Subject: Drive motor for our 36 V rotary hammer

We make cordless rotary hammers and need a brushed DC motor for the next one, 200,000 a year. At 36 V it should give 90 mNm at 16,500 rpm or more for five minutes in 40 °C air, and stay below 22,500 rpm unloaded. Users reverse the tool, so it must work equally well both ways.

When a bit jams, the motor stalls until the electronics cut off. The pack reaches 42 V when full and has 0.18 ohm inside. Nothing in the drive may slip or break. Expect hammer vibration and fine concrete dust. The motor must cool itself; our housing has air inlets at both ends and outlets along the sides. We want 100 working hours without touching the brushes.

The gearbox is settled. Its bulkhead has a sharp-edged bore for a 17.4 mm pilot, 4.7 mm high, and four M4 screws on a 29 mm circle, spaced 84 and 96 degrees in turn, entering up to 5 mm. The first gear needs a 7.5 mm hexagon from 8 to 15 mm ahead of the mounting face, then a 7 mm journal ending at 29 mm. Side load is up to 30 N at the journal's middle.

The housing bore is 50 mm and opens into the handle at the rear. Keep the motor and the bend of its leads within 90 mm behind the mounting face; beyond the bend the leads lie in the handle. The mass with leads must stay under 450 g. The leads must reach 250 mm and plug onto 4.8 mm tabs. The tool has to pass EN 55014-1 for radio disturbance.

We can pay 6 euros a motor. It will be built by an established small-motor factory with machining, casting, moulding, sintering, presswork, heat treatment, plating and winding, and the trade's usual suppliers.

# The design

**What the hammer asks of the motor**

90 mNm at 16,500 rpm is 155 W at the shaft. I aim for 100 mNm to leave room for losses. The jam sets the strength of the drive. With 0.25 ohm in the winding and about 0.1 ohm in brushes and leads, a full pack drives 42 / (0.18 + 0.25 + 0.1) = 79 A. Saturated teeth should hold the torque to about 0.8 Nm, an estimate still to be tested, so I size the drive for 0.9 Nm.

**Ferrite in a drawn steel can**

Neodymium magnets would make a smaller, lighter motor. But the housing admits 50 mm, 450 g is allowed, and the price is 6 euros, so ferrite wins. Two bought arcs 5 mm thick and 32 mm long sit in a can 45 mm across and 66 mm long, 0.5 mm clear of a 29 mm core.

A tube with two cast ends would also work, but adds a casting and a joint at the mounting face. One drawn DC01 cup gives pilot, bearing seat, screw face and magnetic return together. Half the pole flux, 0.195 mWb, runs through 2.5 mm of wall over about 40 mm of length: 1.95 T. That is near saturation, so the wall cannot be thinner.

**Five slots and 26 turns**

With three commutator bars, 36 V is shared by 1.5 bars between the brushes, or 24 V a bar, which invites arcing. Five bars bring it to 14.4 V. More bars would run more smoothly but cost more hooks and coils.

Each magnet covers about 1,090 mm², and at roughly 0.36 T gives 0.39 mWb. Five coils of 26 turns make 260 conductors, so the motor gives 260 × 0.39 / 2π = 16 mNm an ampere. The ideal speed at 36 V is 21,300 rpm; brush drop and friction leave an estimated 20,200 rpm unloaded, and 18,600 rpm at 100 mNm and 7.3 A.

The core is 54 stamped sheets of 0.5 mm DC01, coated against eddy currents. Silicon steel would lose less and run cooler; DC01 serves the price, and the torque margin has to cover its losses.

**Ball bearings and a straight shaft**

The 30 N side load acts 21.9 mm ahead of the front bearing's middle, and the bearings are 67.7 mm apart. The front one carries 30 × 89.6 / 67.7 = 40 N. A sintered bush of 5 by 8 mm would see 1 MPa at 4.9 m/s, too much for its oil film. Two shielded 695 ball bearings take the load and keep coarse dust from their grease. The front one is fixed; the rear one slides in its seat under a wave washer, whose 15 N removes the end play.

The hexagon could be cut on the shaft itself, but then most of a 99 mm hexagon bar is turned down to 5 mm. A separate adapter leaves a C45 shaft of one diameter with a knurl, quick to cut and grind. The adapter is 42CrMo4, hardened and pressed on 0.02 mm tight over 10.4 mm. At about 206 MPa of contact pressure and 0.12 friction it holds 10 Nm. The shaft sees 16 × 900 / (π × 5³) = 37 MPa of torsion at proof load.

**Brushes that work both ways**

The brushes stand within about a degree of the winding's neutral position. Four notches in the can's rim key the moulded brush carrier, and two flutes in the can place the magnets, so the angle between them is built in. The carrier is flame-retardant glass-filled nylon and keeps both poles off the steel.

Copper-graphite brushes of 3.5 by 6 mm run in stamped brass guides, each riveted with its solder terminal in one piece. A wound wire spring follows 4.5 mm of wear in little radial room. Then the pigtail meets the guide's wall and stops the brush.

**Moving air in either direction**

Curved blades would favour one direction, so the fan has 20 flat radial ones. It sits between core and brushes, under six side windows of about 150 mm² each. Air enters through the front vents, which the buyer must confirm the settled bulkhead leaves open, and past the brush gear, and leaves at the sides. The fan is glass-filled nylon, keyed and glued into the slot mouths and snapped over the commutator's flange.

**Processes for 200,000 a year**

Can, end plate, sheets and guides are pressed, which pays for progressive and draw tools and asks for even thickness and generous bends. The bearing seats are reamed or turned afterwards. Insulators, fan and carrier are moulded in two-plate tools, so they have draft and no side cores. Collar and spacer are turned from brass bar; springs are bent from wire.

Magnets, bearings, commutator, brushes, wave washer, slot paper, rivets and lead hardware are bought. A ceramic capacitor of 220 nF across the leads and a ferrite sleeve around them, both in heat-shrink, suppress brush noise.

**Order of assembly**

1. Press the stacked core on the shaft; add slot paper, insulators, commutator and spacer.
2. Wind, fuse the wire under the hooks and resin the coils. Fit the fan, skim the commutator, balance, and press on the rear bearing.
3. Press and stake the front bearing in the can and lance the magnets' end stops. Glue in the magnets, push in their spring and magnetise.
4. Lower the can over the rotor. Insert the finished brush gear with its brushes held back.
5. Press in the end plate with its wave washer and stake the rim.
6. Press on collar and adapter with the shaft backed from the rear. Solder and tie the leads.

**Check against the request**

- Torque, speed and five-minute duty: to be tested. The estimate is 100 mNm at 18,600 rpm, before the DC01 core's extra loss. The wire carries 7.3 / 2 / 0.246 = 15 A/mm², so heat decides.
- Unloaded speed below 22,500 rpm: to be tested; estimated 20,200 rpm at 36 V, but about 23,600 on a full 42 V pack. If the limit covers that, the coils need more turns.
- Both directions: to be tested. The blades are flat, but the brushes stand about a degree off neutral; if that shows, the flutes must move.
- Stall: shaft and adapter hold by calculation; the core's grip on its knurl is to be tested at 0.9 Nm, and the rotor's shock in a sudden jam worked out. The wire heats by about 130 K a second, so the buyer must state the cut-off time. The magnets' tips come close to their limit at 79 A, and ferrite is weaker when cold. A stiff supply without a current limit would weaken them, so the tool needs such a limit, or the magnets a higher HcJ.
- Side load: met; 30 × 21.9 N·mm bends the shaft to 54 MPa, about 120 at a press fit's edge; C45 endures about 250.
- Gearbox interfaces: met; pilot 17.4 × 4.7 mm, M4 on 29 mm, hexagon from 8 to 15.2 mm, journal to 29 mm.
- Housing: met; 45 mm across, and the leads bend back about 77 mm behind the face.
- Mass: not yet shown; about 410 g of parts and 15 g of lead wire make 425 g before resin and solder. Weigh a sample.
- Leads: met, over 300 mm, with 4.8 mm receptacles.
- Radio disturbance: to be tested in the tool.
- 100 hours: to be tested. It allows 0.045 mm of wear an hour. Spring force falls from about 2 N to 1.3 N on a worn brush, which is light for a hammer and may call for thicker wire.
- Dust: to be tested. Only the bearings are shielded; commutator and brushes lie in the air stream. If they suffer, the inlets need filters.
- Vibration: to be tested. Past 15 N / 0.15 kg = 100 m/s² the rotor overcomes its washer, which must then be stiffer.
- Price: not costed; quotes must settle it. Ferrite, DC01, the plain shaft and the pressed parts serve it.

design.py (build123d, millimetres) builds the pieces and their assembly, and ends with product, the parts list, where each made piece names the folder of its shop programs. Its other words: bodies: what moves as one, the first standing still; joins: how the copies of a body hold; joints: a tree, each at 0 in the pose drawn; flexible: thin and springy; followers: pushed along until they touch; springs: their two ends; cables: drawn only; order: each copy with the way it comes from, and how far; show: about six seconds of the product at work; stands: false if it is held, hung or bolted down; mounted: what a wall, door or bench holds; set: formed after fitting; part_of: the larger machine; in_place: wound, tied or threaded where it sits; yearly: how many are made in a year; spec: the ratings, loads, sizes and flows of such a product. Part 1 of 2:

FILE: design.py
"""Brushed DC motor, 775 frame, 36 V, with shaft adapter, suppressor and leads."""
from math import cos, radians, sin, tan

from build123d import *

# Motor coordinates: z runs from the can's front face to the rear, the brushes lie on x.

# Can
CAN_R, CAN_L, WALL, CAN_CORNER = 22.5, 66, 2.5, 4
BORE_R = CAN_R - WALL
BOSS_R, BOSS_H, BOSS_EDGE, BOSS_BEND, BOSS_HOLE = 8.7, 4.7, 0.7, 1.2, 9  # 775 pilot boss, 17.4 x 4.7
ROOT_W, ROOT_DEPTH = 1.4, 0.4  # the boss's root is coined below the face, which so seats on a sharp bore
FACE_TURN, MOUNT_R, MOUNT_D, MOUNT_SINK = 12, 14.5, 4, 4.4  # 775 mounting face: M4 on a 29 circle
THREAD_L, THREAD_NECK = 4, 5.6  # collars drawn inward; screws may enter 5 mm
MOUNT_ANGLES = [FACE_TURN + a for a in (48, 132, 228, 312)]
VENT_IN, VENT_OUT, VENT_CORNER, VENT_SPANS = 12.2, 16.7, 1.3, (52, 43, 52, 43)
PIN_D, PIN_R, PIN_ANGLE = 2, 16.6, 76
WINDOWS, WINDOW_TURN, WINDOW_W, WINDOW_L, WINDOW_Z, WINDOW_CORNER = 6, -3, 17.2, 9.2, 45.3, 3
NOTCHES, NOTCH_W, NOTCH_Z, NOTCH_CORNER = 4, 13.2, 53, 3
POLE = 71  # middle of the first magnet
DENT_W, DENT_L, DENT_DEPTH = 4.5, 2.8, 1.2
DENT_ANGLES = [POLE + a for a in (-30, 30, 150, 210)]
FLUTE_END = 14  # two flutes in the lower gap time the magnets to the notches
MARKS, MARK_TURN, MARK_Z, MARK_SIZE = 10, -9, -1.8, (0.4, 0.4, 1.1)
SEAT_R, SEAT_Z, STAKE_W, STAKE_L = 20.5, 64, 4, 1  # register and stakes for the end plate

# Stator and bearings
MAGNET_Z, MAGNET_L, MAGNET_IN, MAGNET_ARC, GLUE_GAP = 7.3, 32, 15, 130, 0.05
CLIP_WIRE, CLIP_LEG, CLIP_Z, CLIP_FREE = 1.2, 18, 11, 14
BEARING_D, BEARING_W, RACE_IN, RACE_OUT = 13, 4, 7.6, 8  # ball bearings 695, shielded, with C3 clearance
BEARING_Z, BEARING_SEAT = WALL - BOSS_H, BEARING_D - 0.005  # the front bearing is fixed, in a K6 seat
UNDERCUT_D, UNDERCUT_W = 13.3, 0.6  # the reamer runs out in it, so the ring reaches the floor
REAR_Z, REAR_SEAT = 65.5, BEARING_D + 0.01  # the rear one slides in an H7 seat
WAVE_D, WAVE_BORE, WAVE_T, WAVE_H = 12.6, 10, 0.2, 0.8  # 1.18 high when free: 15 N on both bearings
PLATE_T, PLATE_R, PLATE_CUT_R, PLATE_CUT_W, PLATE_CUT_CORNER = 1.5, SEAT_R + 0.02, 11, NOTCH_W + 0.3, 1.5  # tight in the register
PLATE_BEND, PLATE_VENT_D, PLATE_VENT_R, SIZING = 0.8, 4, 14, 0.15
PLATE_DEPTH = REAR_Z + BEARING_W + WAVE_H - SEAT_Z
TONGUE_W, TONGUE_END, TONGUE_HEAD = 5, 17.8, (8, 1.5)  # the leads are tied to it

# Shaft and what is pressed on it
SHAFT_D, SHAFT_Z, SHAFT_END, LEAD_IN = 5, -19, 70, 0.4  # js5 for the bearings
KNURL_D, KNURL_END, PRESS_D = 5.1, 60, 4.98
SLEEVE_D, COLLAR_L, BREAK = 7, 4.1, 0.2
ADAPTER_Z, ADAPTER_L, ADAPTER_D, ADAPTER_CHAMFER = -29, 21, 7, 0.5
HEX_AF, HEX_L, HEX_BEVEL, CENTRE_D, CENTRE_HOLE = 7.5, 7.2, 25, 3.2, 2
SOCKET_L = ADAPTER_Z + ADAPTER_L - SHAFT_Z  # the shaft bottoms in it

# Armature
SLOTS, SHEETS, SHEET_T, CORE_R, CORE_Z, CORE_HOLE = 5, 54, 0.5, 14.5, 10, 5
LOCK_D, LOCK_H, LOCK_R = 1.5, 0.25, 9.5  # half-sheared pegs interlock the stack
PITCH, CORE_L = 360 / SLOTS, SHEETS * SHEET_T
CORE_END = CORE_Z + CORE_L
STACK_PLAY = 0.5  # stacked to height within a sheet and set by its rear face, the core stays clear of the spacer
TOOTH_W, TOOTH_FROM, TOOTH_TO, SLOT_CORNER = 4.4, 5.8, 12.3, 1.2
MOUTH_R, MOUTH_W, MOUTH_FLARE = 13.1, 3, 15  # the mouths narrow outward, and so hold the fan's keys
LINER, CHEEK_T, CHEEK_R, NECK_D, NECK_L = 0.25, 1, 14, 9.4, 7
LINER_L = CORE_L + 2 * CHEEK_T
LAYER_R, TURN_IN, TURN_OUT, TURN_W, TURN_H = 10.1, 6, 11, 2.3, 4.4
WINDING_D, TURNS = 0.56, 26  # each coil spans two teeth; a slot of 49 mm2 holds 12.8 mm2 of copper
DRAFT = 0.5

# Commutator
COMM_R, COMM_BORE, BAR_T, BAR_SPAN, BAR_END, SLIT_DEPTH = 6.5, 5.08, 1.2, 67, 63.5, 0.8  # as skimmed
ANCHOR_R, ANCHOR_W, HOOK_W, HOOK_L, HOOK_T = 3.9, 2.6, 2.4, 3.2, 0.8
HUB_Z, HOOK_Z, FLANGE_R, NOSE_L = CORE_END + NECK_L, 46, 8, 0.8  # pressed on the knurl, up to the insulator's neck

# Fan
BLADES, BLADE_T, BLADE_H, FAN_R, FAN_Z, FAN_T = 20, 1.1, 8.5, 18.5, 49.5, 1.6
FAN_EYE, LEG_IN, LEG_OUT, LEG_W, KEY_L, KEY_PLAY = 11, 12.9, 14.4, 4.4, 3, 0.05
SNAP_T, SNAP_W, SNAP_PLAY, SPOKE_T = 0.8, 4, 0.05, 0.9
BARB, BARB_LAND, BARB_L, BARB_PLAY = 0.5, 0.2, 1.1, 0.2

# Brush gear
DECK_Z, LUG_W, LUG_OPEN, LUG_IN = 55.2, NOTCH_W - 0.3, 8.6, 18.3
DECK_R, RIM_T, DECK_HOLE = BORE_R - 0.2, 1.2, 15
DECK_VENT, ARM_ROOM = (12, 31, 3), (3.3, 1.2)  # air passes the commutator on its way to the fan
CRUSH_W, CRUSH_H = 1.2, 0.3  # pointed ribs on the rim, as the end plate has crushed them
BRUSH_W, BRUSH_H, BRUSH_END, BRUSH_PLAY = 3.5, 6, 20.7, 0.1
GUIDE_T, GUIDE_BEND, GUIDE_OUT, GUIDE_SLOT = 0.5, 0.5, 21, 4.5
GUIDE_IN, GUIDE_FOOT, SLOT_END, SLOT_Z = 8, 14, 13.1, 2.1
GUIDE_Y, GUIDE_H = BRUSH_W / 2 + BRUSH_PLAY, BRUSH_H + 2 * BRUSH_PLAY
FOOT_Y, FOOT_X, FOOT_NOSE = 7, 10.6, 3.5
TAB_X, TAB_W, TAB_Y, TAB_H, TAB_PLAY, RELIEF = 12.6, 4.8, 4.4, 13, 0.1, 0.7  # solder tab
RIVET_D, RIVET_WALL, RIVET_HEAD, RIVET_ROLL = 2, 0.3, 3, 2.8  # tubular rivet DIN 7340
RIVET_HOLE, RIVET_X, RIVET_Y = 2.1, 9.9, 4.9
RIVET_SPOTS = [(s * RIVET_X, t * RIVET_Y) for s in (1, -1) for t in (1, -1)]
POST, POST_D, POST_H, PEG, PEG_D, PEG_H = (13.5, 8), 3.3, 6, (10, 12.6), 2, 2.5
WIRE, COIL_R, COIL_PITCH, COIL_TURNS, SPRING_FREE = 0.5, 2.2, 0.55, 6, 145  # 2 N on a new brush, 1.3 N on a worn one
TAIL_L, ARM_SLANT, ARM_L, ARM_BEND, FINGER_L = 5.6, 25, 6.8, 1.3, 2
PIGTAIL = [(18.3, -BRUSH_W / 2, 3), (20.3, -3.2, 3.6), (17.8, -3.4, 6.5), (15, -TAB_Y, 8.7)]  # its weld lies above the guide's roof
WEAR, LIFT = 4.5, 1  # a worn brush stops with its pigtail on the guide's wall; a new one is lifted for fitting
COIL_ANGLE = 360 * COIL_TURNS + 90 - ARM_SLANT
ARM_Z = WIRE / 2 + COIL_PITCH * COIL_ANGLE / 360

# Harness, in the product's coordinates
ROLL = 20
LEAD_D, SHRINK_D = 2.7, 3.9
FERRITE_AT, FERRITE_D, FERRITE_BORE, FERRITE_L = (52.5, 58, 7.8), 14, 7, 12  # size of the core
DISC_AT, DISC_D, DISC_T, DISC_PITCH = (2, 15.2, -0.7), 11.5, 4.5, 5  # the capacitor, from the ferrite's middle
BOOT_ROWS = [(-12.5, -5.5, 1.2, 2.6, 6.8), (-9.5, -4, 0.8, 4.4, 7.2), (-6.5, -0.4, 0, 7.6, 7.6), (-3, -0.3, 0, 8, 7.7),
             (1, -0.3, 0, 8, 7.7), (5, -0.3, 0, 8, 7.7), (8.5, 0.3, -0.2, 7.6, 7.4), (12, 1.4, -0.6, 6.9, 6.9),
             (15.5, 2, -0.7, 6.9, 6.9), (18.5, 2.1, -0.7, 6, 6), (20, 2.1, -0.7, 3.6, 3.6)]  # y, centre x, z, half width, half height
BOOT_STUBS = [((-13.5, 15.5, 1.2), (-3, 11.2, 0.8)), ((-17, 12.5, -0.3), (-4, 8, -2.6)),
              ((-5.3, -14, 6), (-4.2, -9, 4.2)), ((-7, -15, -1.8), (-5.3, -10, -1.8))]  # mouth and root of each sleeve
PLUG_L, PLUG_W, PLUG_H, PLUG_BOX, PLUG_T = 15.6, 6, 2.4, 6.4, 0.3  # DIN 46247 receptacle for a 4.8 tab
PLUG_PLACES = [((39.2, -4.3, 1.8), -109, 0), ((59.7, -24.4, 3), -102, -82)]  # place, heading, roll
LEAD_Z = SEAT_Z + PLATE_T + LEAD_D / 2
TIE_AT, TIE_BUNDLE, TIE_W, TIE_T, TIE_HEAD = (0, 14.8, 65.8), 6.2, 2.5, 1, (5, 4.7, 3.6)  # in motor coordinates
RED_PLATE = [(-12.6, 3.2), (-9, 5.8), (-5.5, 9.3), (-2, 12)]  # from terminal to tie, in motor coordinates
BLACK_PLATE = [(12.6, -3), (10.5, 0.5), (9, 5.8), (5.5, 9.3), (2, 12)]
RED_IN = [(16, 68.5, 15.2), (15, 72, 15.5), (15, 75.5, 16.2), (18.5, 75.8, 15.8), (28.5, 74, 12.3)]
BLACK_IN = [(19.7, 67.1, 15.6), (28.2, 69, 12.1)]
RED_OUT = [(47, 36, 16), (50, 26, 17), (55.5, 17, 17), (68.5, 9, 12), (76, 9, 8), (82, 13.5, 4.5), (87, 22.5, 2), (91, 35, 1.4),
           (93.5, 49, 1.4), (93.5, 63.5, 1.4), (90, 74.5, 1.4), (83, 86.5, 2), (74.5, 90.5, 4), (67, 86, 8), (62.5, 76, 13),
           (60.5, 62.5, 18), (60, 47.5, 21), (58.5, 35, 19), (55, 28.5, 13), (50, 22, 7), (45, 14, 3.5), (41.3, 4.5, 2)]
BLACK_OUT = [(46, 35.5, 7.5), (49.5, 25, 11), (55.5, 15.5, 11.5), (61.5, 10.5, 10), (69, 6.5, 8.5), (77, 5.5, 7), (83.5, 8.5, 6),
             (89, 15, 5.5), (93, 25.5, 5), (95, 38, 5), (95, 50.5, 4.5), (92, 61.5, 4.5), (85, 71.5, 4), (75.5, 77, 5), (67.5, 74.5, 9),
             (63, 66.5, 14), (61.5, 56.5, 17), (62.5, 46.5, 17), (63, 39.5, 12), (64, 30.5, 6), (65, 20.5, 3), (64.5, 10.5, 2),
             (64, 0, 1.5), (62.5, -11.5, 2)]

UP = (Align.CENTER, Align.CENTER, Align.MIN)


def polar(r, angle):
    return r * cos(radians(angle)), r * sin(radians(angle))


def around(angles):
    return [Rot(0, 0, a) for a in angles]


def sector(inner, outer, span):
    """Part of a ring, centred on x."""
    with BuildSketch() as face:
        Circle(outer)
        Circle(inner, mode=Mode.SUBTRACT)
        Polygon((0, 0), polar(3 * outer, -span / 2), (3 * outer, 0), polar(3 * outer, span / 2), align=None, mode=Mode.INTERSECT)
    return face.sketch


def turned(points):
    """A solid of revolution about z from (r, z, corner radius) points."""
    with BuildPart() as body:
        with BuildSketch(Plane.XZ) as section:
            Polygon(*[p[:2] for p in points], align=None)
            for r, z, radius in (p for p in points if len(p) == 3):
                fillet(section.vertices().sort_by_distance((r, z, 0))[0], radius)
        revolve(axis=Axis.Z)
    return body.part


MOUNT_SPOTS = [polar(MOUNT_R, a) for a in MOUNT_ANGLES]
CUP_OUTSIDE = [(0, -BOSS_H), (BOSS_R, -BOSS_H, BOSS_EDGE), (BOSS_R, ROOT_DEPTH, ROOT_DEPTH), (BOSS_R + ROOT_W / 2, ROOT_DEPTH), (BOSS_R + ROOT_W, 0),
               (CAN_R, 0, CAN_CORNER)]
CUP_INSIDE = [(0, BEARING_Z), (BOSS_R - WALL, BEARING_Z), (BOSS_R - WALL, WALL, BOSS_BEND), (BORE_R, WALL, CAN_CORNER - WALL)]


def vents():
    with BuildSketch() as holes:
        for k, span in enumerate(VENT_SPANS):
            add(sector(VENT_IN, VENT_OUT, span), rotation=FACE_TURN + 90 * k)
        fillet(holes.vertices(), VENT_CORNER)
    return holes.sketch


def flutes(r, start):
    """What the magnets' two side stops displace at radius r. They run out at the can's front corner, so the draw forms them."""
    with BuildPart() as wedges:
        for side in (1, -1):
            with BuildSketch(Plane.XY.offset(start).rotated((0, 0, POLE + 90 - side * (90 - MAGNET_ARC / 2)))), Locations((r, 0)):
                Polygon((0, 0), (-DENT_DEPTH, 0), (-DENT_DEPTH, side * DENT_L / 3), (0, side * DENT_L), align=None)
            extrude(amount=FLUTE_END - start, dir=(0, 0, 1))
    return wedges.part


def make_can_blank():
    with BuildPart() as can:
        add(turned([*CUP_OUTSIDE, (CAN_R, CAN_L), (SEAT_R, CAN_L), (SEAT_R, SEAT_Z), (BORE_R, SEAT_Z), *CUP_INSIDE[::-1]]))
        with Locations((0, 0, BEARING_Z)):
            Cylinder(BEARING_SEAT / 2, BOSS_H, align=UP, mode=Mode.SUBTRACT)
            Cylinder(UNDERCUT_D / 2, UNDERCUT_W, align=UP, mode=Mode.SUBTRACT)
        add(flutes(CAN_R, 0), mode=Mode.SUBTRACT)
        add(flutes(BORE_R, WALL))
        Hole(BOSS_HOLE / 2)
        with Locations(MOUNT_SPOTS):
            Cylinder(THREAD_NECK / 2, THREAD_L, align=UP)
        extrude(vents(), WALL, mode=Mode.SUBTRACT)
        with Locations([Location(spot, (180, 0, 0)) for spot in MOUNT_SPOTS]):
            CounterSinkHole(MOUNT_D / 2, MOUNT_SINK / 2, counter_sink_angle=90)
        with Locations(polar(PIN_R, PIN_ANGLE)):
            Hole(PIN_D / 2)
        for k in range(WINDOWS):
            with BuildSketch(Plane.YZ.rotated((0, 0, WINDOW_TURN + k * 360 / WINDOWS))), Locations((0, WINDOW_Z)):
                RectangleRounded(WINDOW_W, WINDOW_L, WINDOW_CORNER)
            extrude(amount=CAN_R, mode=Mode.SUBTRACT)
        for k in range(NOTCHES):
            with BuildSketch(Plane.YZ.rotated((0, 0, k * 360 / NOTCHES))), Locations((0, CAN_L)):
                RectangleRounded(NOTCH_W, 2 * (CAN_L - NOTCH_Z), NOTCH_CORNER)
            extrude(amount=CAN_R + 1, mode=Mode.SUBTRACT)
    return can.part


def make_can():
    proud = CAN_L - SEAT_Z - PLATE_T
    with BuildPart() as can:
        add(make_can_blank())
        # The magnets' end stops are lanced into the mandrel that stakes the bearing, before the magnets go in; a maker's press has cams for it
        for angle in DENT_ANGLES:
            for r, mode in ((CAN_R, Mode.SUBTRACT), (BORE_R, Mode.ADD)):
                with BuildSketch(Plane.XZ.rotated((0, 0, angle))), Locations((r, MAGNET_Z)):
                    Polygon((0, 0), (-DENT_DEPTH, 0), (-DENT_DEPTH, -DENT_L / 3), (0, -DENT_L), align=None)
                extrude(amount=DENT_W / 2, both=True, mode=mode)
        with Locations((0, 0, BEARING_Z + BEARING_W)), PolarLocations(BEARING_SEAT / 2, NOTCHES):  # stakes behind the bearing
            Box(STAKE_L, STAKE_W / 2, 0.4, align=UP)
        with Locations((0, 0, MARK_Z)), PolarLocations(BOSS_R, MARKS, MARK_TURN):  # stake marks round the bearing
            Box(*MARK_SIZE, mode=Mode.SUBTRACT)
        with Locations((0, 0, CAN_L - proud)):  # rim staked over the end plate
            with PolarLocations(SEAT_R - STAKE_L / 2, NOTCHES, 45):
                Box(STAKE_L + 0.2, STAKE_W, proud, align=UP)
            with PolarLocations(SEAT_R + STAKE_L, NOTCHES, 45):
                Box(STAKE_L, STAKE_W, proud, align=UP, mode=Mode.SUBTRACT)
    return can.part


PLATE_NECK, PLATE_BOSS_H = BEARING_D / 2 - SIZING, PLATE_DEPTH + PLATE_T
PLATE_INSIDE = [(0, PLATE_DEPTH), (PLATE_NECK, PLATE_DEPTH, PLATE_BEND), (PLATE_NECK, 0, PLATE_BEND + PLATE_T)]
PLATE_OUTSIDE = [(0, PLATE_BOSS_H), (PLATE_NECK + PLATE_T, PLATE_BOSS_H, PLATE_BEND + PLATE_T), (PLATE_NECK + PLATE_T, PLATE_T, PLATE_BEND)]


def make_end_plate():
    with BuildPart() as plate:
        add(turned([*PLATE_INSIDE, (PLATE_R, 0), (PLATE_R, PLATE_T), *PLATE_OUTSIDE[::-1]]))
        Cylinder(REAR_SEAT / 2, PLATE_DEPTH, align=UP, mode=Mode.SUBTRACT)
        Hole(BOSS_HOLE / 2)
        with BuildSketch():
            with PolarLocations(PLATE_R, NOTCHES):
                RectangleRounded(2 * (PLATE_R - PLATE_CUT_R), PLATE_CUT_W, PLATE_CUT_CORNER)
            with PolarLocations(PLATE_VENT_R, NOTCHES, 45):
                Circle(PLATE_VENT_D / 2)
            with Locations((0, TONGUE_END)):
                for size in ((TONGUE_W, TONGUE_END), TONGUE_HEAD):
                    RectangleRounded(*size, 0.5, align=(Align.CENTER, Align.MAX), mode=Mode.SUBTRACT)
        extrude(amount=PLATE_T, mode=Mode.SUBTRACT)
    return plate.part


def make_wave_washer():
    """Three waves, at its working height."""
    rise = (WAVE_H - WAVE_T) / 2
    rims = [Edge.make_spline([(*polar(d / 2, a), rise + rise * cos(radians(3 * a))) for a in range(0, 360, 10)], periodic=True) for d in (WAVE_BORE, WAVE_D)]
    with BuildPart() as washer:
        extrude(Face.make_surface_from_curves(*rims), WAVE_T, dir=(0, 0, 1))
    return washer.part


def make_magnet():
    with BuildPart() as magnet:
        extrude(sector(MAGNET_IN, BORE_R - GLUE_GAP, MAGNET_ARC), MAGNET_L)
        chamfer(magnet.edges().filter_by(Axis.Z).group_by(Axis.X)[0], 0.8)
    return magnet.part


# The spring's legs lie in the corners between the magnets' edges and the can's wall, and push both magnets against the side stops.
CLIP_ANGLE = 90 - MAGNET_ARC / 2 - 1.3
CLIP_X, CLIP_R = polar(BORE_R - CLIP_WIRE / 2, CLIP_ANGLE)


def make_magnet_spring():
    with BuildPart() as spring:
        with BuildLine(Plane.YZ):
            Line((-CLIP_R, 0), (-CLIP_R, CLIP_LEG))
            CenterArc((0, CLIP_LEG), CLIP_R, 180, -180)
            Line((CLIP_R, CLIP_LEG), (CLIP_R, 0))
        with BuildSketch(), Locations((0, -CLIP_R)):
            Circle(CLIP_WIRE / 2)
        sweep()
    return spring.part


def make_ring(outer, bore, length, edge=0):
    with BuildPart() as ring:
        Cylinder(outer / 2, length, align=UP)
        Hole(bore / 2)
        if edge:
            chamfer(ring.edges().filter_by(GeomType.CIRCLE), edge)
    return ring.part


def make_collar():
    return make_ring(SLEEVE_D, PRESS_D, COLLAR_L, BREAK)


SPACER_Z = BEARING_Z + BEARING_W
SPACER_L = CORE_Z - STACK_PLAY - SPACER_Z


def make_spacer():
    return make_ring(SLEEVE_D, PRESS_D, SPACER_L, BREAK)


KNURL_FROM, KNURL_TO = CORE_Z - SHAFT_Z, KNURL_END - SHAFT_Z
SHAFT_L = SHAFT_END - SHAFT_Z


def make_shaft():
    with BuildPart() as shaft:
        Cylinder(SHAFT_D / 2, SHAFT_L, align=UP)
        with Locations((0, 0, KNURL_FROM)):
            Cylinder(KNURL_D / 2, KNURL_TO - KNURL_FROM, align=UP)  # straight knurl under core and commutator
        ends = shaft.edges().filter_by(GeomType.CIRCLE).sort_by(Axis.Z)
        chamfer([ends[0], ends[-1]], LEAD_IN)
    return shaft.part


def make_adapter():
    neck, reach = ADAPTER_L - HEX_L, HEX_AF / 2 + 1
    bevel = (reach - ADAPTER_D / 2) * tan(radians(HEX_BEVEL))
    with BuildPart() as adapter:
        with BuildSketch():
            RegularPolygon(HEX_AF / 2, 6, major_radius=False)
        extrude(amount=ADAPTER_L)
        add(turned([(0, 0), (ADAPTER_D / 2 - ADAPTER_CHAMFER, 0), (ADAPTER_D / 2, ADAPTER_CHAMFER), (ADAPTER_D / 2, neck),
                    (reach, neck + bevel), (reach, ADAPTER_L - bevel), (ADAPTER_D / 2, ADAPTER_L), (0, ADAPTER_L)]), mode=Mode.INTERSECT)
        with Locations((0, 0, ADAPTER_L)):
            CounterSinkHole(PRESS_D / 2, PRESS_D / 2 + BREAK, SOCKET_L, 90)
        with Locations(Rot(180, 0, 0)):  # centre hole; it runs through to vent the socket
            CounterSinkHole(CENTRE_HOLE / 2, CENTRE_D / 2, counter_sink_angle=90)
    return adapter.part


def flank(along):
    """A point on the side of the tooth that bounds the slot on x."""
    return tuple(a + b for a, b in zip(polar(along, PITCH / 2), polar(TOOTH_W / 2, PITCH / 2 - 90)))


def slot(inset=0):
    """The winding room of one slot, without its mouth."""
    side = [flank(TOOTH_FROM), flank(TOOTH_TO), (MOUTH_R, MOUTH_W / 2)]
    with BuildSketch() as room:
        Polygon(*mirrored(side), align=None)
        fillet(room.vertices().filter_by_position(Axis.X, 0, MOUTH_R - 0.5), SLOT_CORNER)
        if inset:
            offset(amount=-inset, kind=Kind.INTERSECTION)
    return room.sketch


def mouth(depth, play=0):
    """One side of a slot's mouth, from the slot outward."""
    return [(MOUTH_R + x, MOUTH_W / 2 - play - x * tan(radians(MOUTH_FLARE))) for x in (0, depth)]


def mirrored(side):
    return [(x, -y) for x, y in side] + side[::-1]

def make_lamination():
    with BuildPart() as sheet:
        with BuildSketch():
            Circle(CORE_R)
            Circle(CORE_HOLE / 2, mode=Mode.SUBTRACT)
            with PolarLocations(0, SLOTS):
                add(slot(), mode=Mode.SUBTRACT)
                Polygon(*mirrored(mouth(2)), align=None, mode=Mode.SUBTRACT)
        extrude(amount=SHEET_T)
        for z, mode in ((SHEET_T, Mode.ADD), (0, Mode.SUBTRACT)):
            with Locations((0, 0, z)), PolarLocations(LOCK_R, SLOTS, PITCH / 2):
                Cylinder(LOCK_D / 2, LOCK_H, align=UP, mode=mode)
    return sheet.part


def make_liner():
    """Folded paper that lines one slot, through both cheeks."""
    with BuildPart() as liner:
        with BuildSketch():
            add(slot())
            add(slot(LINER), mode=Mode.SUBTRACT)
            with Locations((MOUTH_R, 0)):
                Rectangle(4, LEG_W, mode=Mode.SUBTRACT)
        extrude(amount=LINER_L)
    return liner.part


def make_insulator():
    """A cheek on the core's end, with a neck that keeps the end turns off the shaft."""
    with BuildPart() as insulator:
        with BuildSketch():
            Circle(CHEEK_R)
            with PolarLocations(0, SLOTS):
                add(slot(), mode=Mode.SUBTRACT)
            with PolarLocations(MOUTH_R, SLOTS):
                Rectangle(4, LEG_W + 0.4, mode=Mode.SUBTRACT)
            Circle(SLEEVE_D / 2 + 0.1, mode=Mode.SUBTRACT)
        extrude(amount=CHEEK_T)
        with PolarLocations(LOCK_R, SLOTS, PITCH / 2):
            Cylinder(LOCK_D / 2 + 0.15, LOCK_H + 0.05, align=UP, mode=Mode.SUBTRACT)
        add(turned([(SLEEVE_D / 2 + 0.1, 0), (NECK_D / 2, 0), (NECK_D / 2 - 0.1, NECK_L), (SLEEVE_D / 2 + 0.2, NECK_L)]))
    return insulator.part


def make_coil():
    """One lap: the bottom of one slot, the top of the next but one, and an end turn at each end of the core."""
    with BuildPart() as coil:
        with BuildSketch(Plane.XY.offset(LINER_L / 2)):
            with BuildLine() as way:
                ThreePointArc(polar(TURN_IN, 0), polar((TURN_IN + TURN_OUT) / 2, PITCH), polar(TURN_OUT, 2 * PITCH))
            SlotArc(way.line.edge(), TURN_W)
        extrude(amount=TURN_H)
        fillet(coil.edges().group_by(Axis.Z)[-1], 0.8)
        mirror(about=Plane.XY)
        bottom, top = (split(slot(LINER), Plane.YZ.offset(LAYER_R), keep, mode=Mode.PRIVATE) for keep in (Keep.BOTTOM, Keep.TOP))
        with BuildSketch():
            add(bottom)
            add(top.rotate(Axis.Z, 2 * PITCH))
        extrude(amount=LINER_L / 2, both=True)
    return coil.part


def make_bar():
    """A dovetail anchors it over its whole length; the hook is drawn closed on the wire."""
    with BuildPart() as bar:
        with BuildSketch(Plane.XZ):
            with Locations((COMM_R - BAR_T / 2, HOOK_Z)):
                hook = Rectangle(BAR_T / 2 + WINDING_D + HOOK_T, HOOK_L, align=Align.MIN)
            fillet(hook.vertices().group_by(Axis.X)[-1].sort_by(Axis.Y)[0], HOOK_T + WINDING_D / 2)
            with Locations((COMM_R - BAR_T, HOOK_Z + HOOK_T)):
                Rectangle(BAR_T + WINDING_D, HOOK_L, align=Align.MIN, mode=Mode.SUBTRACT)
        extrude(amount=HOOK_W / 2, both=True)
        with BuildSketch(Plane.XY.offset(HOOK_Z)):
            add(sector(COMM_R - BAR_T, COMM_R, BAR_SPAN))
            Polygon(*mirrored([(ANCHOR_R, ANCHOR_W / 2), (COMM_R - BAR_T / 2, ANCHOR_W / 4)]), align=None)
        extrude(amount=BAR_END - HOOK_Z)
    return bar.part


BAR_PLACES = around(PITCH * (k + 0.5) for k in range(SLOTS))


def make_hub():
    """The fan snaps over its flange; its nose bears on the rear bearing's inner ring alone."""
    bore, body, nose = COMM_BORE / 2, COMM_R - SLIT_DEPTH, RACE_IN / 2 - 0.1
    with BuildPart() as hub:
        add(turned([(bore, HUB_Z), (FLANGE_R, HUB_Z), (FLANGE_R, HOOK_Z, 0.5), (body, HOOK_Z), (body, REAR_Z - NOSE_L),
                    (nose + NOSE_L, REAR_Z - NOSE_L), (nose, REAR_Z), (bore, REAR_Z)]))
        with Locations(BAR_PLACES):
            add(make_bar(), mode=Mode.SUBTRACT)
    return hub.part


SNAP_R, SNAP_L = FLANGE_R + SNAP_PLAY, FAN_Z - HUB_Z + BARB_PLAY
SNAP_INSIDE = [(SNAP_R + 0.1, SPOKE_T), (SNAP_R, -SNAP_L)]


def make_fan():
    """The ring's front is z = 0. Five legs stand on the core and key into the slots' mouths; five fingers snap over the commutator's flange."""
    leg, tip = FAN_Z - CORE_END, -SNAP_L - BARB_L
    with BuildPart() as finger:
        add(turned([*SNAP_INSIDE, (SNAP_R - BARB, -SNAP_L), (SNAP_R - BARB, -SNAP_L - BARB_LAND), (SNAP_R + 0.1, tip), (SNAP_R + SNAP_T, tip),
                    (SNAP_R + SNAP_T + 0.1, 0, 0.4), (FAN_EYE + 1, 0), (FAN_EYE + 1, SPOKE_T)]))
        with BuildSketch(Plane.XY.offset(FAN_T)):
            Rectangle(FAN_R, SNAP_W, align=(Align.MIN, Align.CENTER))
        extrude(amount=tip - FAN_T, taper=DRAFT, mode=Mode.INTERSECT)
    with BuildPart() as fan:
        add(make_ring(2 * FAN_R, 2 * FAN_EYE, FAN_T))
        with BuildSketch(), PolarLocations((LEG_IN + FAN_R) / 2, BLADES):
            Rectangle(FAN_R - LEG_IN - 0.4, BLADE_T)
        extrude(amount=-BLADE_H, taper=DRAFT)
        with BuildSketch(), PolarLocations((LEG_IN + LEG_OUT) / 2, SLOTS):
            Rectangle(LEG_OUT - LEG_IN, LEG_W)
        extrude(amount=-leg, taper=DRAFT)
        with BuildSketch(Plane.XY.offset(-leg)), PolarLocations(0, SLOTS):
            Polygon(*mirrored(mouth(LEG_OUT - MOUTH_R - 0.15, KEY_PLAY)), align=None)
        extrude(amount=-KEY_L)
        with PolarLocations(0, SLOTS):
            add(finger.part)
    return fan.part


def make_carrier(crushed=True):
    """The deck's front face is z = 0; four U-shaped lugs line the can's notches."""
    deck, rim = DECK_Z - NOTCH_Z, SEAT_Z - NOTCH_Z - CRUSH_H
    rib = [(0, -CRUSH_W / 2), (0, CRUSH_W / 2), *([(CRUSH_H, CRUSH_W / 2), (CRUSH_H, -CRUSH_W / 2)] if crushed else [(2 * CRUSH_H, 0)])]
    with BuildPart() as room:  # the can's bore and its notches
        Cylinder(DECK_R + 0.05, CAN_L, align=UP)
        for plane in (Plane.YZ, Plane.XZ):
            with BuildSketch(plane):
                RectangleRounded(LUG_W + 0.1, CAN_L, NOTCH_CORNER, align=(Align.CENTER, Align.MIN))
            extrude(amount=CAN_R + 1, both=True)
    with BuildPart() as carrier:
        with BuildSketch():
            Circle(DECK_R)
            with PolarLocations(0, 2, 0, 180):
                Rectangle(2 * CAN_R + 1, LUG_W)
            Circle(CAN_R, mode=Mode.INTERSECT)
        extrude(amount=deck)
        with BuildSketch(Plane.XY.offset(deck)):
            Circle(DECK_R)
            Circle(DECK_R - RIM_T, mode=Mode.SUBTRACT)
            with PolarLocations(LUG_IN, NOTCHES):
                Rectangle(CAN_R, LUG_W, align=(Align.MIN, Align.CENTER))
            with PolarLocations(CAN_R, NOTCHES):
                Rectangle(CAN_R, LUG_OPEN, mode=Mode.SUBTRACT)
            with PolarLocations(0, 2), Locations((LUG_IN - 1, LUG_OPEN / 2)):  # room for the spring's arm when the brush is lifted
                Polygon((0, 0), (ARM_ROOM[0], 0), (0, ARM_ROOM[1]), align=None, mode=Mode.SUBTRACT)
            Circle(CAN_R, mode=Mode.INTERSECT)
        extrude(amount=CAN_L - DECK_Z, taper=1.5 * DRAFT)
        with BuildSketch(Plane.XY.offset(rim)):  # the rim ends under the end plate, the lugs pass it
            Circle(SEAT_R)
            with PolarLocations(LUG_IN, NOTCHES):
                Rectangle(CAN_R, LUG_W, align=(Align.MIN, Align.CENTER), mode=Mode.SUBTRACT)
        extrude(amount=CAN_L - NOTCH_Z - rim, mode=Mode.SUBTRACT)
        for k in range(NOTCHES):
            with BuildSketch(Plane.YZ.rotated((0, 0, 45 + k * 360 / NOTCHES)).offset(DECK_R - RIM_T / 2)):
                Polygon(*[(y, rim + z) for z, y in rib], align=None)
            extrude(amount=RIM_T / 2 - 0.15, both=True)
        with BuildSketch(Plane.XY.offset(deck)), PolarLocations(0, 2), Locations((TAB_X, -LUG_W / 2)):  # a wall backs each terminal to its top
            Rectangle(LUG_IN - TAB_X + 0.5, LUG_W / 2 - TAB_Y - GUIDE_T - TAB_PLAY, align=Align.MIN)
        extrude(amount=TAB_H, taper=DRAFT)
        for spot, d, h in ((POST, POST_D, POST_H), (PEG, PEG_D, PEG_H)):
            with BuildSketch(Plane.XY.offset(deck)), PolarLocations(0, 2), Locations(spot):
                Circle(d / 2)
            extrude(amount=h, taper=DRAFT)
        add(room.part, mode=Mode.INTERSECT)
        Hole(DECK_HOLE / 2)
        with BuildSketch():
            RectangleRounded(*DECK_VENT)
        extrude(amount=deck, mode=Mode.SUBTRACT)
        with Locations(RIVET_SPOTS):
            Hole(RIVET_HOLE / 2)
    return carrier.part


def strip(points):
    """The section of a strip of GUIDE_T that is bent along the given middle line."""
    with BuildSketch() as section:
        with BuildLine() as way:
            FilletPolyline(*points, radius=GUIDE_BEND + GUIDE_T / 2)
        trace(way.line, GUIDE_T)
    return section.sketch


def make_guide():
    """A hat section over the brush, open at its sides for spring and pigtail; one foot carries the terminal."""
    foot, side, roof, tab = GUIDE_T / 2, GUIDE_Y + GUIDE_T / 2, GUIDE_H + GUIDE_T / 2, -TAB_Y - GUIDE_T / 2
    root = GUIDE_Y + GUIDE_T + GUIDE_BEND
    with BuildPart() as guide:
        with BuildSketch(Plane.YZ.offset(GUIDE_IN)):
            add(strip([(-FOOT_Y, foot), (-side, foot), (-side, roof), (side, roof), (side, foot), (FOOT_Y, foot)]))
        extrude(amount=GUIDE_OUT - GUIDE_IN)
        with Locations((GUIDE_FOOT, 0, 0)):
            Box(GUIDE_OUT, 2 * FOOT_Y, GUIDE_SLOT, align=(Align.MIN, Align.CENTER, Align.MIN), mode=Mode.SUBTRACT)
        with Locations((SLOT_END, 0, SLOT_Z)):
            Box(GUIDE_OUT, 2 * FOOT_Y, GUIDE_SLOT - SLOT_Z, align=(Align.MIN, Align.CENTER, Align.MIN), mode=Mode.SUBTRACT)
        with BuildSketch():
            Polygon((GUIDE_FOOT, FOOT_NOSE), (GUIDE_FOOT, FOOT_Y), (FOOT_X, FOOT_Y), align=None)
            with Locations((TAB_X - RELIEF, -FOOT_Y)):
                Rectangle(TAB_W, FOOT_Y - TAB_Y + 2 * GUIDE_BEND, align=Align.MIN)
            with Locations(RIVET_SPOTS[:2]):
                Circle(RIVET_HOLE / 2)
        extrude(amount=GUIDE_T, mode=Mode.SUBTRACT)
        with BuildSketch(Plane.YZ.offset(TAB_X)):
            add(strip([(-root, foot), (tab, foot), (tab, TAB_H)]))
        extrude(amount=TAB_W)
    return guide.part


def spring_way():
    """Tail against the peg, coil on the post, arm and finger to the brush's head."""
    with BuildLine() as way:
        Line((-COIL_R, TAIL_L, WIRE / 2), (-COIL_R, 0, WIRE / 2))
        coil = add(Helix(COIL_PITCH, ARM_Z - WIRE / 2, COIL_R, (0, 0, WIRE / 2), mode=Mode.PRIVATE).rotate(Axis.Z, 180))
        start = Vector(*polar(COIL_R, -90 - ARM_SLANT), ARM_Z)
        arm = Line(start, start + Vector(polar(ARM_L, -ARM_SLANT)))
        knee = arm @ 1 + Vector(polar(ARM_BEND, -90 - ARM_SLANT)) + Vector(ARM_BEND, 0)
        TangentArc(arm @ 1, knee, tangent=arm % 1)
        Line(knee, knee - Vector(0, FINGER_L))
    return way.line, knee - Vector(0, FINGER_L)


FINGER = spring_way()[1] + Vector(POST)


def make_brush_spring():
    way = Wire(spring_way()[0].edges())
    with BuildPart() as spring:
        with BuildSketch(Plane(way @ 0, z_dir=way % 0)):
            Circle(WIRE / 2)
        sweep(path=way)
    return spring.part


def make_brush():
    with BuildPart() as brush:
        Box(BRUSH_END, BRUSH_W, BRUSH_H, align=(Align.MIN, Align.CENTER, Align.MIN))
        chamfer(brush.edges().filter_by(Axis.X), 0.4)
        Hole(COMM_R)
        with Locations((FINGER.X - WIRE / 2, 0, ARM_Z)):  # groove for the spring's finger
            Box(BRUSH_END, BRUSH_W, 2 * WIRE, align=(Align.MIN, Align.CENTER, Align.CENTER), mode=Mode.SUBTRACT)
    return brush.part


def make_rivet():
    """As set: the flange lies on the guide, the rolled end on the deck."""
    grip, bore = DECK_Z - NOTCH_Z + GUIDE_T, RIVET_D / 2 - RIVET_WALL
    end = -grip - 1.5 * RIVET_WALL
    return turned([(bore, RIVET_WALL, 0.3), (RIVET_HEAD / 2, RIVET_WALL), (RIVET_HEAD / 2, 0), (RIVET_D / 2, 0), (RIVET_D / 2, -grip),
                   (RIVET_ROLL / 2, -grip), (RIVET_ROLL / 2, end, 0.3), (bore, end, 0.3)])


def make_cable_tie():
    """Drawn closed round the tongue and both leads, which run along y; the tail is cut off."""
    r = TIE_BUNDLE / 2
    with BuildPart() as tie:
        with Locations((r + TIE_T / 2, 0, r)):
            Box(*TIE_HEAD, align=UP)
            fillet(tie.edges().filter_by(Axis.Z), TIE_T)
        with BuildSketch(Plane.XZ):
            for size, mode in ((r + TIE_T, Mode.ADD), (r, Mode.SUBTRACT)):
                Circle(size, mode=mode)
                Rectangle(size, size, align=Align.MIN, mode=mode)
        extrude(amount=TIE_W / 2, both=True)
    return tie.part


def make_ferrite():
    return make_ring(FERRITE_D, FERRITE_BORE, FERRITE_L, 1).moved(Location((0, FERRITE_L / 2, 0), (90, 0, 0)))


def make_capacitor():
    with BuildPart() as disc:
        with Locations(Location(DISC_AT, (90, 0, 0))):
            Cylinder(DISC_D / 2, DISC_T)
        fillet(disc.edges().filter_by(GeomType.CIRCLE), 1.5)
    return disc.part


def make_boot():
    """Heat-shrink over ferrite and capacitor, with a sleeve where each lead passes."""
    with BuildPart() as boot:
        for skin, d, mode in ((0, SHRINK_D, Mode.ADD), (1, LEAD_D, Mode.SUBTRACT)):
            for y, x, z, a, b in BOOT_ROWS:
                with BuildSketch(Plane.XZ.offset(-y * (1 - skin / 25))), Locations((x, z)):
                    Ellipse(a - skin, b - skin)
            loft(mode=mode)
            for mouth, root in BOOT_STUBS:
                way = Vector(root) - Vector(mouth)
                with Locations(Plane(mouth, z_dir=way)):
                    Cylinder(d / 2, way.length + skin, align=UP, mode=mode)
        add([make_ferrite(), make_capacitor()], mode=Mode.SUBTRACT)
    return boot.part


def make_receptacle():
    """Crimped; the lead comes in along x, the flat back is uppermost."""
    box = PLUG_L - PLUG_BOX
    with BuildPart() as plug:
        with BuildSketch(Plane.YZ):  # insulation crimp
            Circle(LEAD_D / 2 + 0.4)
        extrude(amount=2.4)
        with BuildSketch(Plane.YZ.offset(2.4)), Locations((0, 0.3)):  # conductor crimp
            RectangleRounded(3, 1.8, 0.7)
        extrude(amount=4.6)
        for x, w in ((7, 3), (box - 0.3, PLUG_W - 0.4), (box, PLUG_W - 0.4)):
            with BuildSketch(Plane.YZ.offset(x)), Locations((0, PLUG_H / 2 - 0.4)):
                RectangleRounded(w, 0.8, 0.35)
        loft(ruled=True)
        with BuildSketch(Plane.YZ.offset(box)):  # rolled springs
            RectangleRounded(PLUG_W, PLUG_H, 1)
            RectangleRounded(PLUG_W - 2 * PLUG_T, PLUG_H - 2 * PLUG_T, 0.7, mode=Mode.SUBTRACT)
            with Locations((0, -PLUG_H / 2), (0, -PLUG_H / 4)):
                Rectangle(1.8, PLUG_H / 2)
                Rectangle(1.2, PLUG_H / 2 + 0.01, mode=Mode.SUBTRACT)
            Rectangle(PLUG_W, PLUG_H, mode=Mode.INTERSECT)
        extrude(amount=PLUG_BOX)
        with BuildSketch(Plane.YZ):
            Circle(LEAD_D / 2)
        extrude(amount=2.1, mode=Mode.SUBTRACT)
        with Locations((PLUG_L - 3, 0, PLUG_H / 2)):
            with GridLocations(2.7, 0, 2, 1):
                Box(0.6, 4.2, 1, mode=Mode.SUBTRACT)
            Cylinder(0.5, PLUG_T, mode=Mode.SUBTRACT)
        with Locations((5, 0, PLUG_H / 2)), GridLocations(0.9, 0, 3, 1):
            Box(0.3, 1.6, 0.2, mode=Mode.SUBTRACT)
    return plug.part


MOTOR = Plane((0, 0, CAN_R), x_dir=(sin(radians(ROLL)), 0, cos(radians(ROLL))), z_dir=(0, 1, 0)).location
PLUGS = [Pos(at) * Rot(0, 0, heading) * Rot(roll, 0, 0) for at, heading, roll in PLUG_PLACES]


def on_axis(z, angle=0):
    return MOTOR * Pos(0, 0, z) * Rot(0, 0, angle)


def at(x, y, z, angle=0):
    """A point in motor coordinates, as it lies in the product."""
    return (on_axis(0, angle) * Pos(x, y, z)).position


def cable(d, finish, body, points, first=None):
    points = [Vector(p) for p in points]
    ways = [(b - a).normalized() for a, b in zip(points, points[1:])]
    through = [[body, p, (a + b).normalized()] for p, a, b in zip(points, ways[:1] + ways, ways + ways[-1:])]
    through[0][0] = first or body
    return {"d": d, "finish": finish, "through": through}


def lead(finish, angle, on_plate, before, side, after):
    """From a terminal and under the tie to a soldered splice; from there one wire of the capacitor, and the lead through the ferrite to a receptacle."""
    sign, boot = 1 - 2 * side, Vector(FERRITE_AT)
    rise, (sleeve, splice) = sign * (LEAD_D / 2 + 0.1), [boot + p for p in BOOT_STUBS[side]]
    tied = [*on_plate, *[(LEAD_D * (side - 0.5), TIE_AT[1] + y) for y in (-TIE_W / 2, TIE_W / 2)]]
    inside = [(0, FERRITE_L / 2, rise), (0, -FERRITE_L / 2 + 1, rise), *BOOT_STUBS[2 + side][::-1]]
    return [cable(LEAD_D, finish, "frame", [at(TAB_X + TAB_W / 2, -TAB_Y, LEAD_Z, angle), *[at(x, y, LEAD_Z) for x, y in tied], *before, sleeve, splice]),
            cable(0.6, "tin", "frame", [splice, boot + DISC_AT + (0, -DISC_T / 2, sign * DISC_PITCH / 2)]),
            cable(LEAD_D, finish, "frame", [splice, *[boot + p for p in inside], *after, *[(PLUGS[side] * Pos(x, 0, 0)).position for x in (-1.5, 2.1)]])]


def copies(name, count):
    return [f"{name}-{k + 1}" for k in range(count)]

if __name__ == "__main__":
    magnet, sheet, liner, insulator, coil = make_magnet(), make_lamination(), make_liner(), make_insulator(), make_coil()
    bar, guide, brush, spring, rivet, plug = make_bar(), make_guide(), make_brush(), make_brush_spring(), make_rivet(), make_receptacle()
    assembly = Compound(children=[
        MOTOR * make_can(),  # Can-1
        *[on_axis(MAGNET_Z, POLE + a) * magnet for a in (0, 180)],  # Magnet
        on_axis(CLIP_Z, POLE - 90) * Pos(CLIP_X, 0, 0) * make_magnet_spring(),  # Magnet spring-1
        *[on_axis(z) * make_ring(BEARING_D, RACE_OUT, BEARING_W, 0.3) for z in (BEARING_Z, REAR_Z)],  # Bearing outer ring
        *[on_axis(z) * make_ring(RACE_IN, SHAFT_D, BEARING_W) for z in (BEARING_Z, REAR_Z)],  # Bearing inner ring
        on_axis(SHAFT_Z) * make_shaft(),  # Shaft-1
        *[on_axis(CORE_Z + k * SHEET_T) * sheet for k in range(SHEETS)],  # Lamination
        *[on_axis(CORE_Z - CHEEK_T, k * PITCH) * liner for k in range(SLOTS)],  # Slot liner
        on_axis(CORE_Z) * Rot(180, 0, 0) * insulator,  # Slot insulator-1
        on_axis(CORE_END) * insulator,  # Slot insulator-2
        *[on_axis(CORE_Z + CORE_L / 2, k * PITCH) * coil for k in range(SLOTS)],  # Coil
        MOTOR * make_hub(),  # Commutator hub-1
        *[MOTOR * place * bar for place in BAR_PLACES],  # Commutator bar
        on_axis(FAN_Z) * make_fan(),  # Fan-1
        on_axis(SPACER_Z) * make_spacer(),  # Spacer-1
        on_axis(BEARING_Z - COLLAR_L) * make_collar(),  # Collar-1
        on_axis(ADAPTER_Z) * make_adapter(),  # Adapter-1
        on_axis(NOTCH_Z) * make_carrier(),  # Brush carrier-1
        *[on_axis(DECK_Z, a) * guide for a in (0, 180)],  # Brush guide
        *[on_axis(DECK_Z + GUIDE_T) * Pos(spot) * rivet for spot in RIVET_SPOTS],  # Rivet
        *[on_axis(DECK_Z, a) * brush for a in (0, 180)],  # Brush
        *[on_axis(DECK_Z, a) * Pos(POST) * spring for a in (0, 180)],  # Brush spring
        on_axis(SEAT_Z) * make_end_plate(),  # End plate-1
        on_axis(REAR_Z + BEARING_W) * make_wave_washer(),  # Wave washer-1
        MOTOR * Pos(TIE_AT) * make_cable_tie(),  # Cable tie-1
        Pos(FERRITE_AT) * make_ferrite(),  # Ferrite core-1
        Pos(FERRITE_AT) * make_capacitor(),  # Capacitor-1
        Pos(FERRITE_AT) * make_boot(),  # Heat-shrink-1
        *[place * plug for place in PLUGS],  # Receptacle
    ])

REAR, FRONT, CENTRE = [0, 1, 0], [0, -1, 0], [0, 0, CAN_R]
SHEET_COPIES, COIL_COPIES, BAR_COPIES = copies("Lamination", SHEETS), copies("Coil", SLOTS), copies("Commutator bar", SLOTS)
LINER_COPIES = copies("Slot liner", SLOTS)
COMMUTATOR = "hook commutator 13 x 21.5 for a knurled 5 mm shaft, 5 silver-copper bars dovetailed in glass-filled phenolic, 30,000 rpm"
SIDES = [("upper", 0), ("lower", 180)]
BRUSH_WAYS = [at(1, 0, 0, a) - at(0, 0, 0) for _, a in SIDES]

product = {
    "name": "Brushed DC motor 775, 36 V, with shaft adapter and suppressed leads",
    "yearly": 200000,
    "part_of": "cordless rotary hammer",
    "stands": False,
    "mounted": ["Can-1"],
    "pieces": {
        "Can": {"folder": "can", "material": "steel DC01", "finish": "zinc steel", "set": True},
        "End plate": {"folder": "end_plate", "material": "steel DC01", "finish": "zinc steel"},
        "Magnet spring": {"folder": "magnet_spring", "material": "spring steel", "finish": "steel", "flexible": True},
        "Shaft": {"folder": "shaft", "material": "steel C45", "finish": "steel"},
        "Lamination": {"folder": "lamination", "material": "steel DC01", "finish": "dark grey steel"},
        "Slot insulator": {"folder": "insulator", "material": "PA6-GF30 V0", "finish": "black plastic"},
        "Fan": {"folder": "fan", "material": "PA6-GF30", "finish": "black plastic"},
        "Spacer": {"folder": "spacer", "material": "brass C360", "finish": "brass"},
        "Collar": {"folder": "collar", "material": "brass C360", "finish": "brass"},
        "Adapter": {"folder": "adapter", "material": "alloy steel 42CrMo4", "finish": "steel"},
        "Brush carrier": {"folder": "carrier", "material": "PA6-GF30 V0", "finish": "#d9d5c5 plastic", "set": True},
        "Brush guide": {"folder": "guide", "material": "brass C260", "finish": "brass"},
        "Brush spring": {"folder": "brush_spring", "material": "stainless spring steel 301", "finish": "steel", "flexible": True},
        "Magnet": {"bought": "ferrite arc magnet R20 x R15 x 32, 130 deg, FB9H, Br 430 mT, HcJ 400 kA/m", "material": "ferrite", "finish": "#2b2b2e plastic", "grams": 30},
        "Coil": {"bought": f"enamelled copper wire {WINDING_D} mm, class 180, {TURNS} turns", "material": "copper", "finish": "copper", "grams": 6.7},
        # the inserter cuts it from the reel and folds it on its way into the slot
        "Slot liner": {"bought": f"aramid slot paper NMN {LINER} mm, class 180", "material": "aramid paper", "finish": "#e8e4d8 plastic", "grams": 0.15, "flexible": True},
        "Commutator hub": {"bought": COMMUTATOR, "material": "bakelite", "finish": "#3a2318 plastic", "grams": 2},
        "Commutator bar": {"bought": COMMUTATOR, "material": "copper", "finish": "copper", "grams": 1.8},
        "Brush": {"bought": "resin-bonded graphite brush 3.5 x 6 x 14 with pigtail, 25% copper, for 36 V tools, 10 A", "material": "copper graphite", "finish": "#7d5a4c plastic", "grams": 0.8},
        "Bearing outer ring": {"bought": "BEARING 695"},
        "Bearing inner ring": {"bought": "BEARING 695"},
        # the size for a 13 seat, which the 695 shares with the 624
        "Wave washer": {"bought": "wave spring washer for bearing 624, 12.6 x 10 x 0.2, 15 N", "material": "spring steel", "finish": "steel", "grams": 0.07, "flexible": True},
        "Rivet": {"bought": "tubular rivet 2 x 0.3 x 4, DIN 7340, steel, grips 2.8", "material": "zinc steel", "finish": "zinc steel", "grams": 0.06, "set": True},
        "Cable tie": {"bought": "cable tie 2.5 x 100, nylon, 80 N", "material": "pa66", "finish": "black plastic", "grams": 0.1, "flexible": True},
        "Ferrite core": {"bought": "ferrite sleeve 14 x 7 x 12, NiZn", "material": "ferrite", "finish": "#2b2b2e plastic", "grams": 6.5},
        "Capacitor": {"bought": "ceramic disc capacitor 220 nF 100 V, 11.5 x 4.5", "material": "ceramic", "finish": "#c98a3c plastic", "grams": 1},
        "Heat-shrink": {"bought": "heat-shrink tubing 19/6, adhesive-lined, with four sleeves 4.8/2.4", "material": "polyolefin", "finish": "black rubber", "grams": 1.5, "flexible": True},
        "Receptacle": {"bought": "flat receptacle terminal 4.8 x 0.8, DIN 46247, uninsulated, for 1.5 mm2", "material": "tinned brass", "finish": "tin", "grams": 0.6},
    },
    "bodies": {
        "frame": [],
        "rotor": ["Shaft-1", *SHEET_COPIES, *LINER_COPIES, *copies("Slot insulator", 2), *COIL_COPIES, "Commutator hub-1", *BAR_COPIES, "Fan-1",
                  "Spacer-1", "Collar-1", "Adapter-1", *copies("Bearing inner ring", 2)],
        "upper brush": ["Brush-1"],
        "lower brush": ["Brush-2"],
    },
    "joins": [
        *[[c, "Can-1", "glue"] for c in copies("Magnet", 2)],
        ["Bearing outer ring-1", "Can-1", "press"],
        ["End plate-1", "Can-1", "press"],
        ["Can-1", "End plate-1", "stake"],
        ["Can-1", "Bearing outer ring-1", "stake"],
        # the laminations also grip each other by their pegs, which are drawn without interference
        *[[c, "Shaft-1", "press"] for c in (*SHEET_COPIES, "Commutator hub-1", "Spacer-1", "Collar-1", "Adapter-1", *copies("Bearing inner ring", 2))],
        *[[c, i, "tie"] for c in COIL_COPIES for i in copies("Slot insulator", 2)],  # wound on, then locked with trickle resin
        *[[c, i, "glue"] for c, i in zip(COIL_COPIES, LINER_COPIES)],
        ["Fan-1", "Commutator hub-1", "snap"],
        ["Fan-1", SHEET_COPIES[-1], "glue"],  # its keys are bonded in the last six laminations
        *[[c, "Brush carrier-1", "stake"] for c in copies("Rivet", 4)],
        ["Cable tie-1", "End plate-1", "tie"],
        *[["Heat-shrink-1", c, "glue"] for c in ("Ferrite core-1", "Capacitor-1")],
    ],
    "joints": [
        {"name": "spin", "type": "hinge", "on": "frame", "moves": "rotor", "at": CENTRE, "axis": REAR},
        # the brushes are drawn new, and go inward only as they wear; outward, only their springs stop them
        *[{"name": f"{n} feed", "type": "slide", "on": "frame", "moves": f"{n} brush", "at": at(BRUSH_END, 0, DECK_Z + ARM_Z, a), "axis": way, "range": [-WEAR, LIFT]}
          for (n, a), way in zip(SIDES, BRUSH_WAYS)],
    ],
    "followers": [{"joint": f"{n} feed", "between": [c, *BAR_COPIES], "toward": -1} for (n, _), c in zip(SIDES, copies("Brush", 2))],
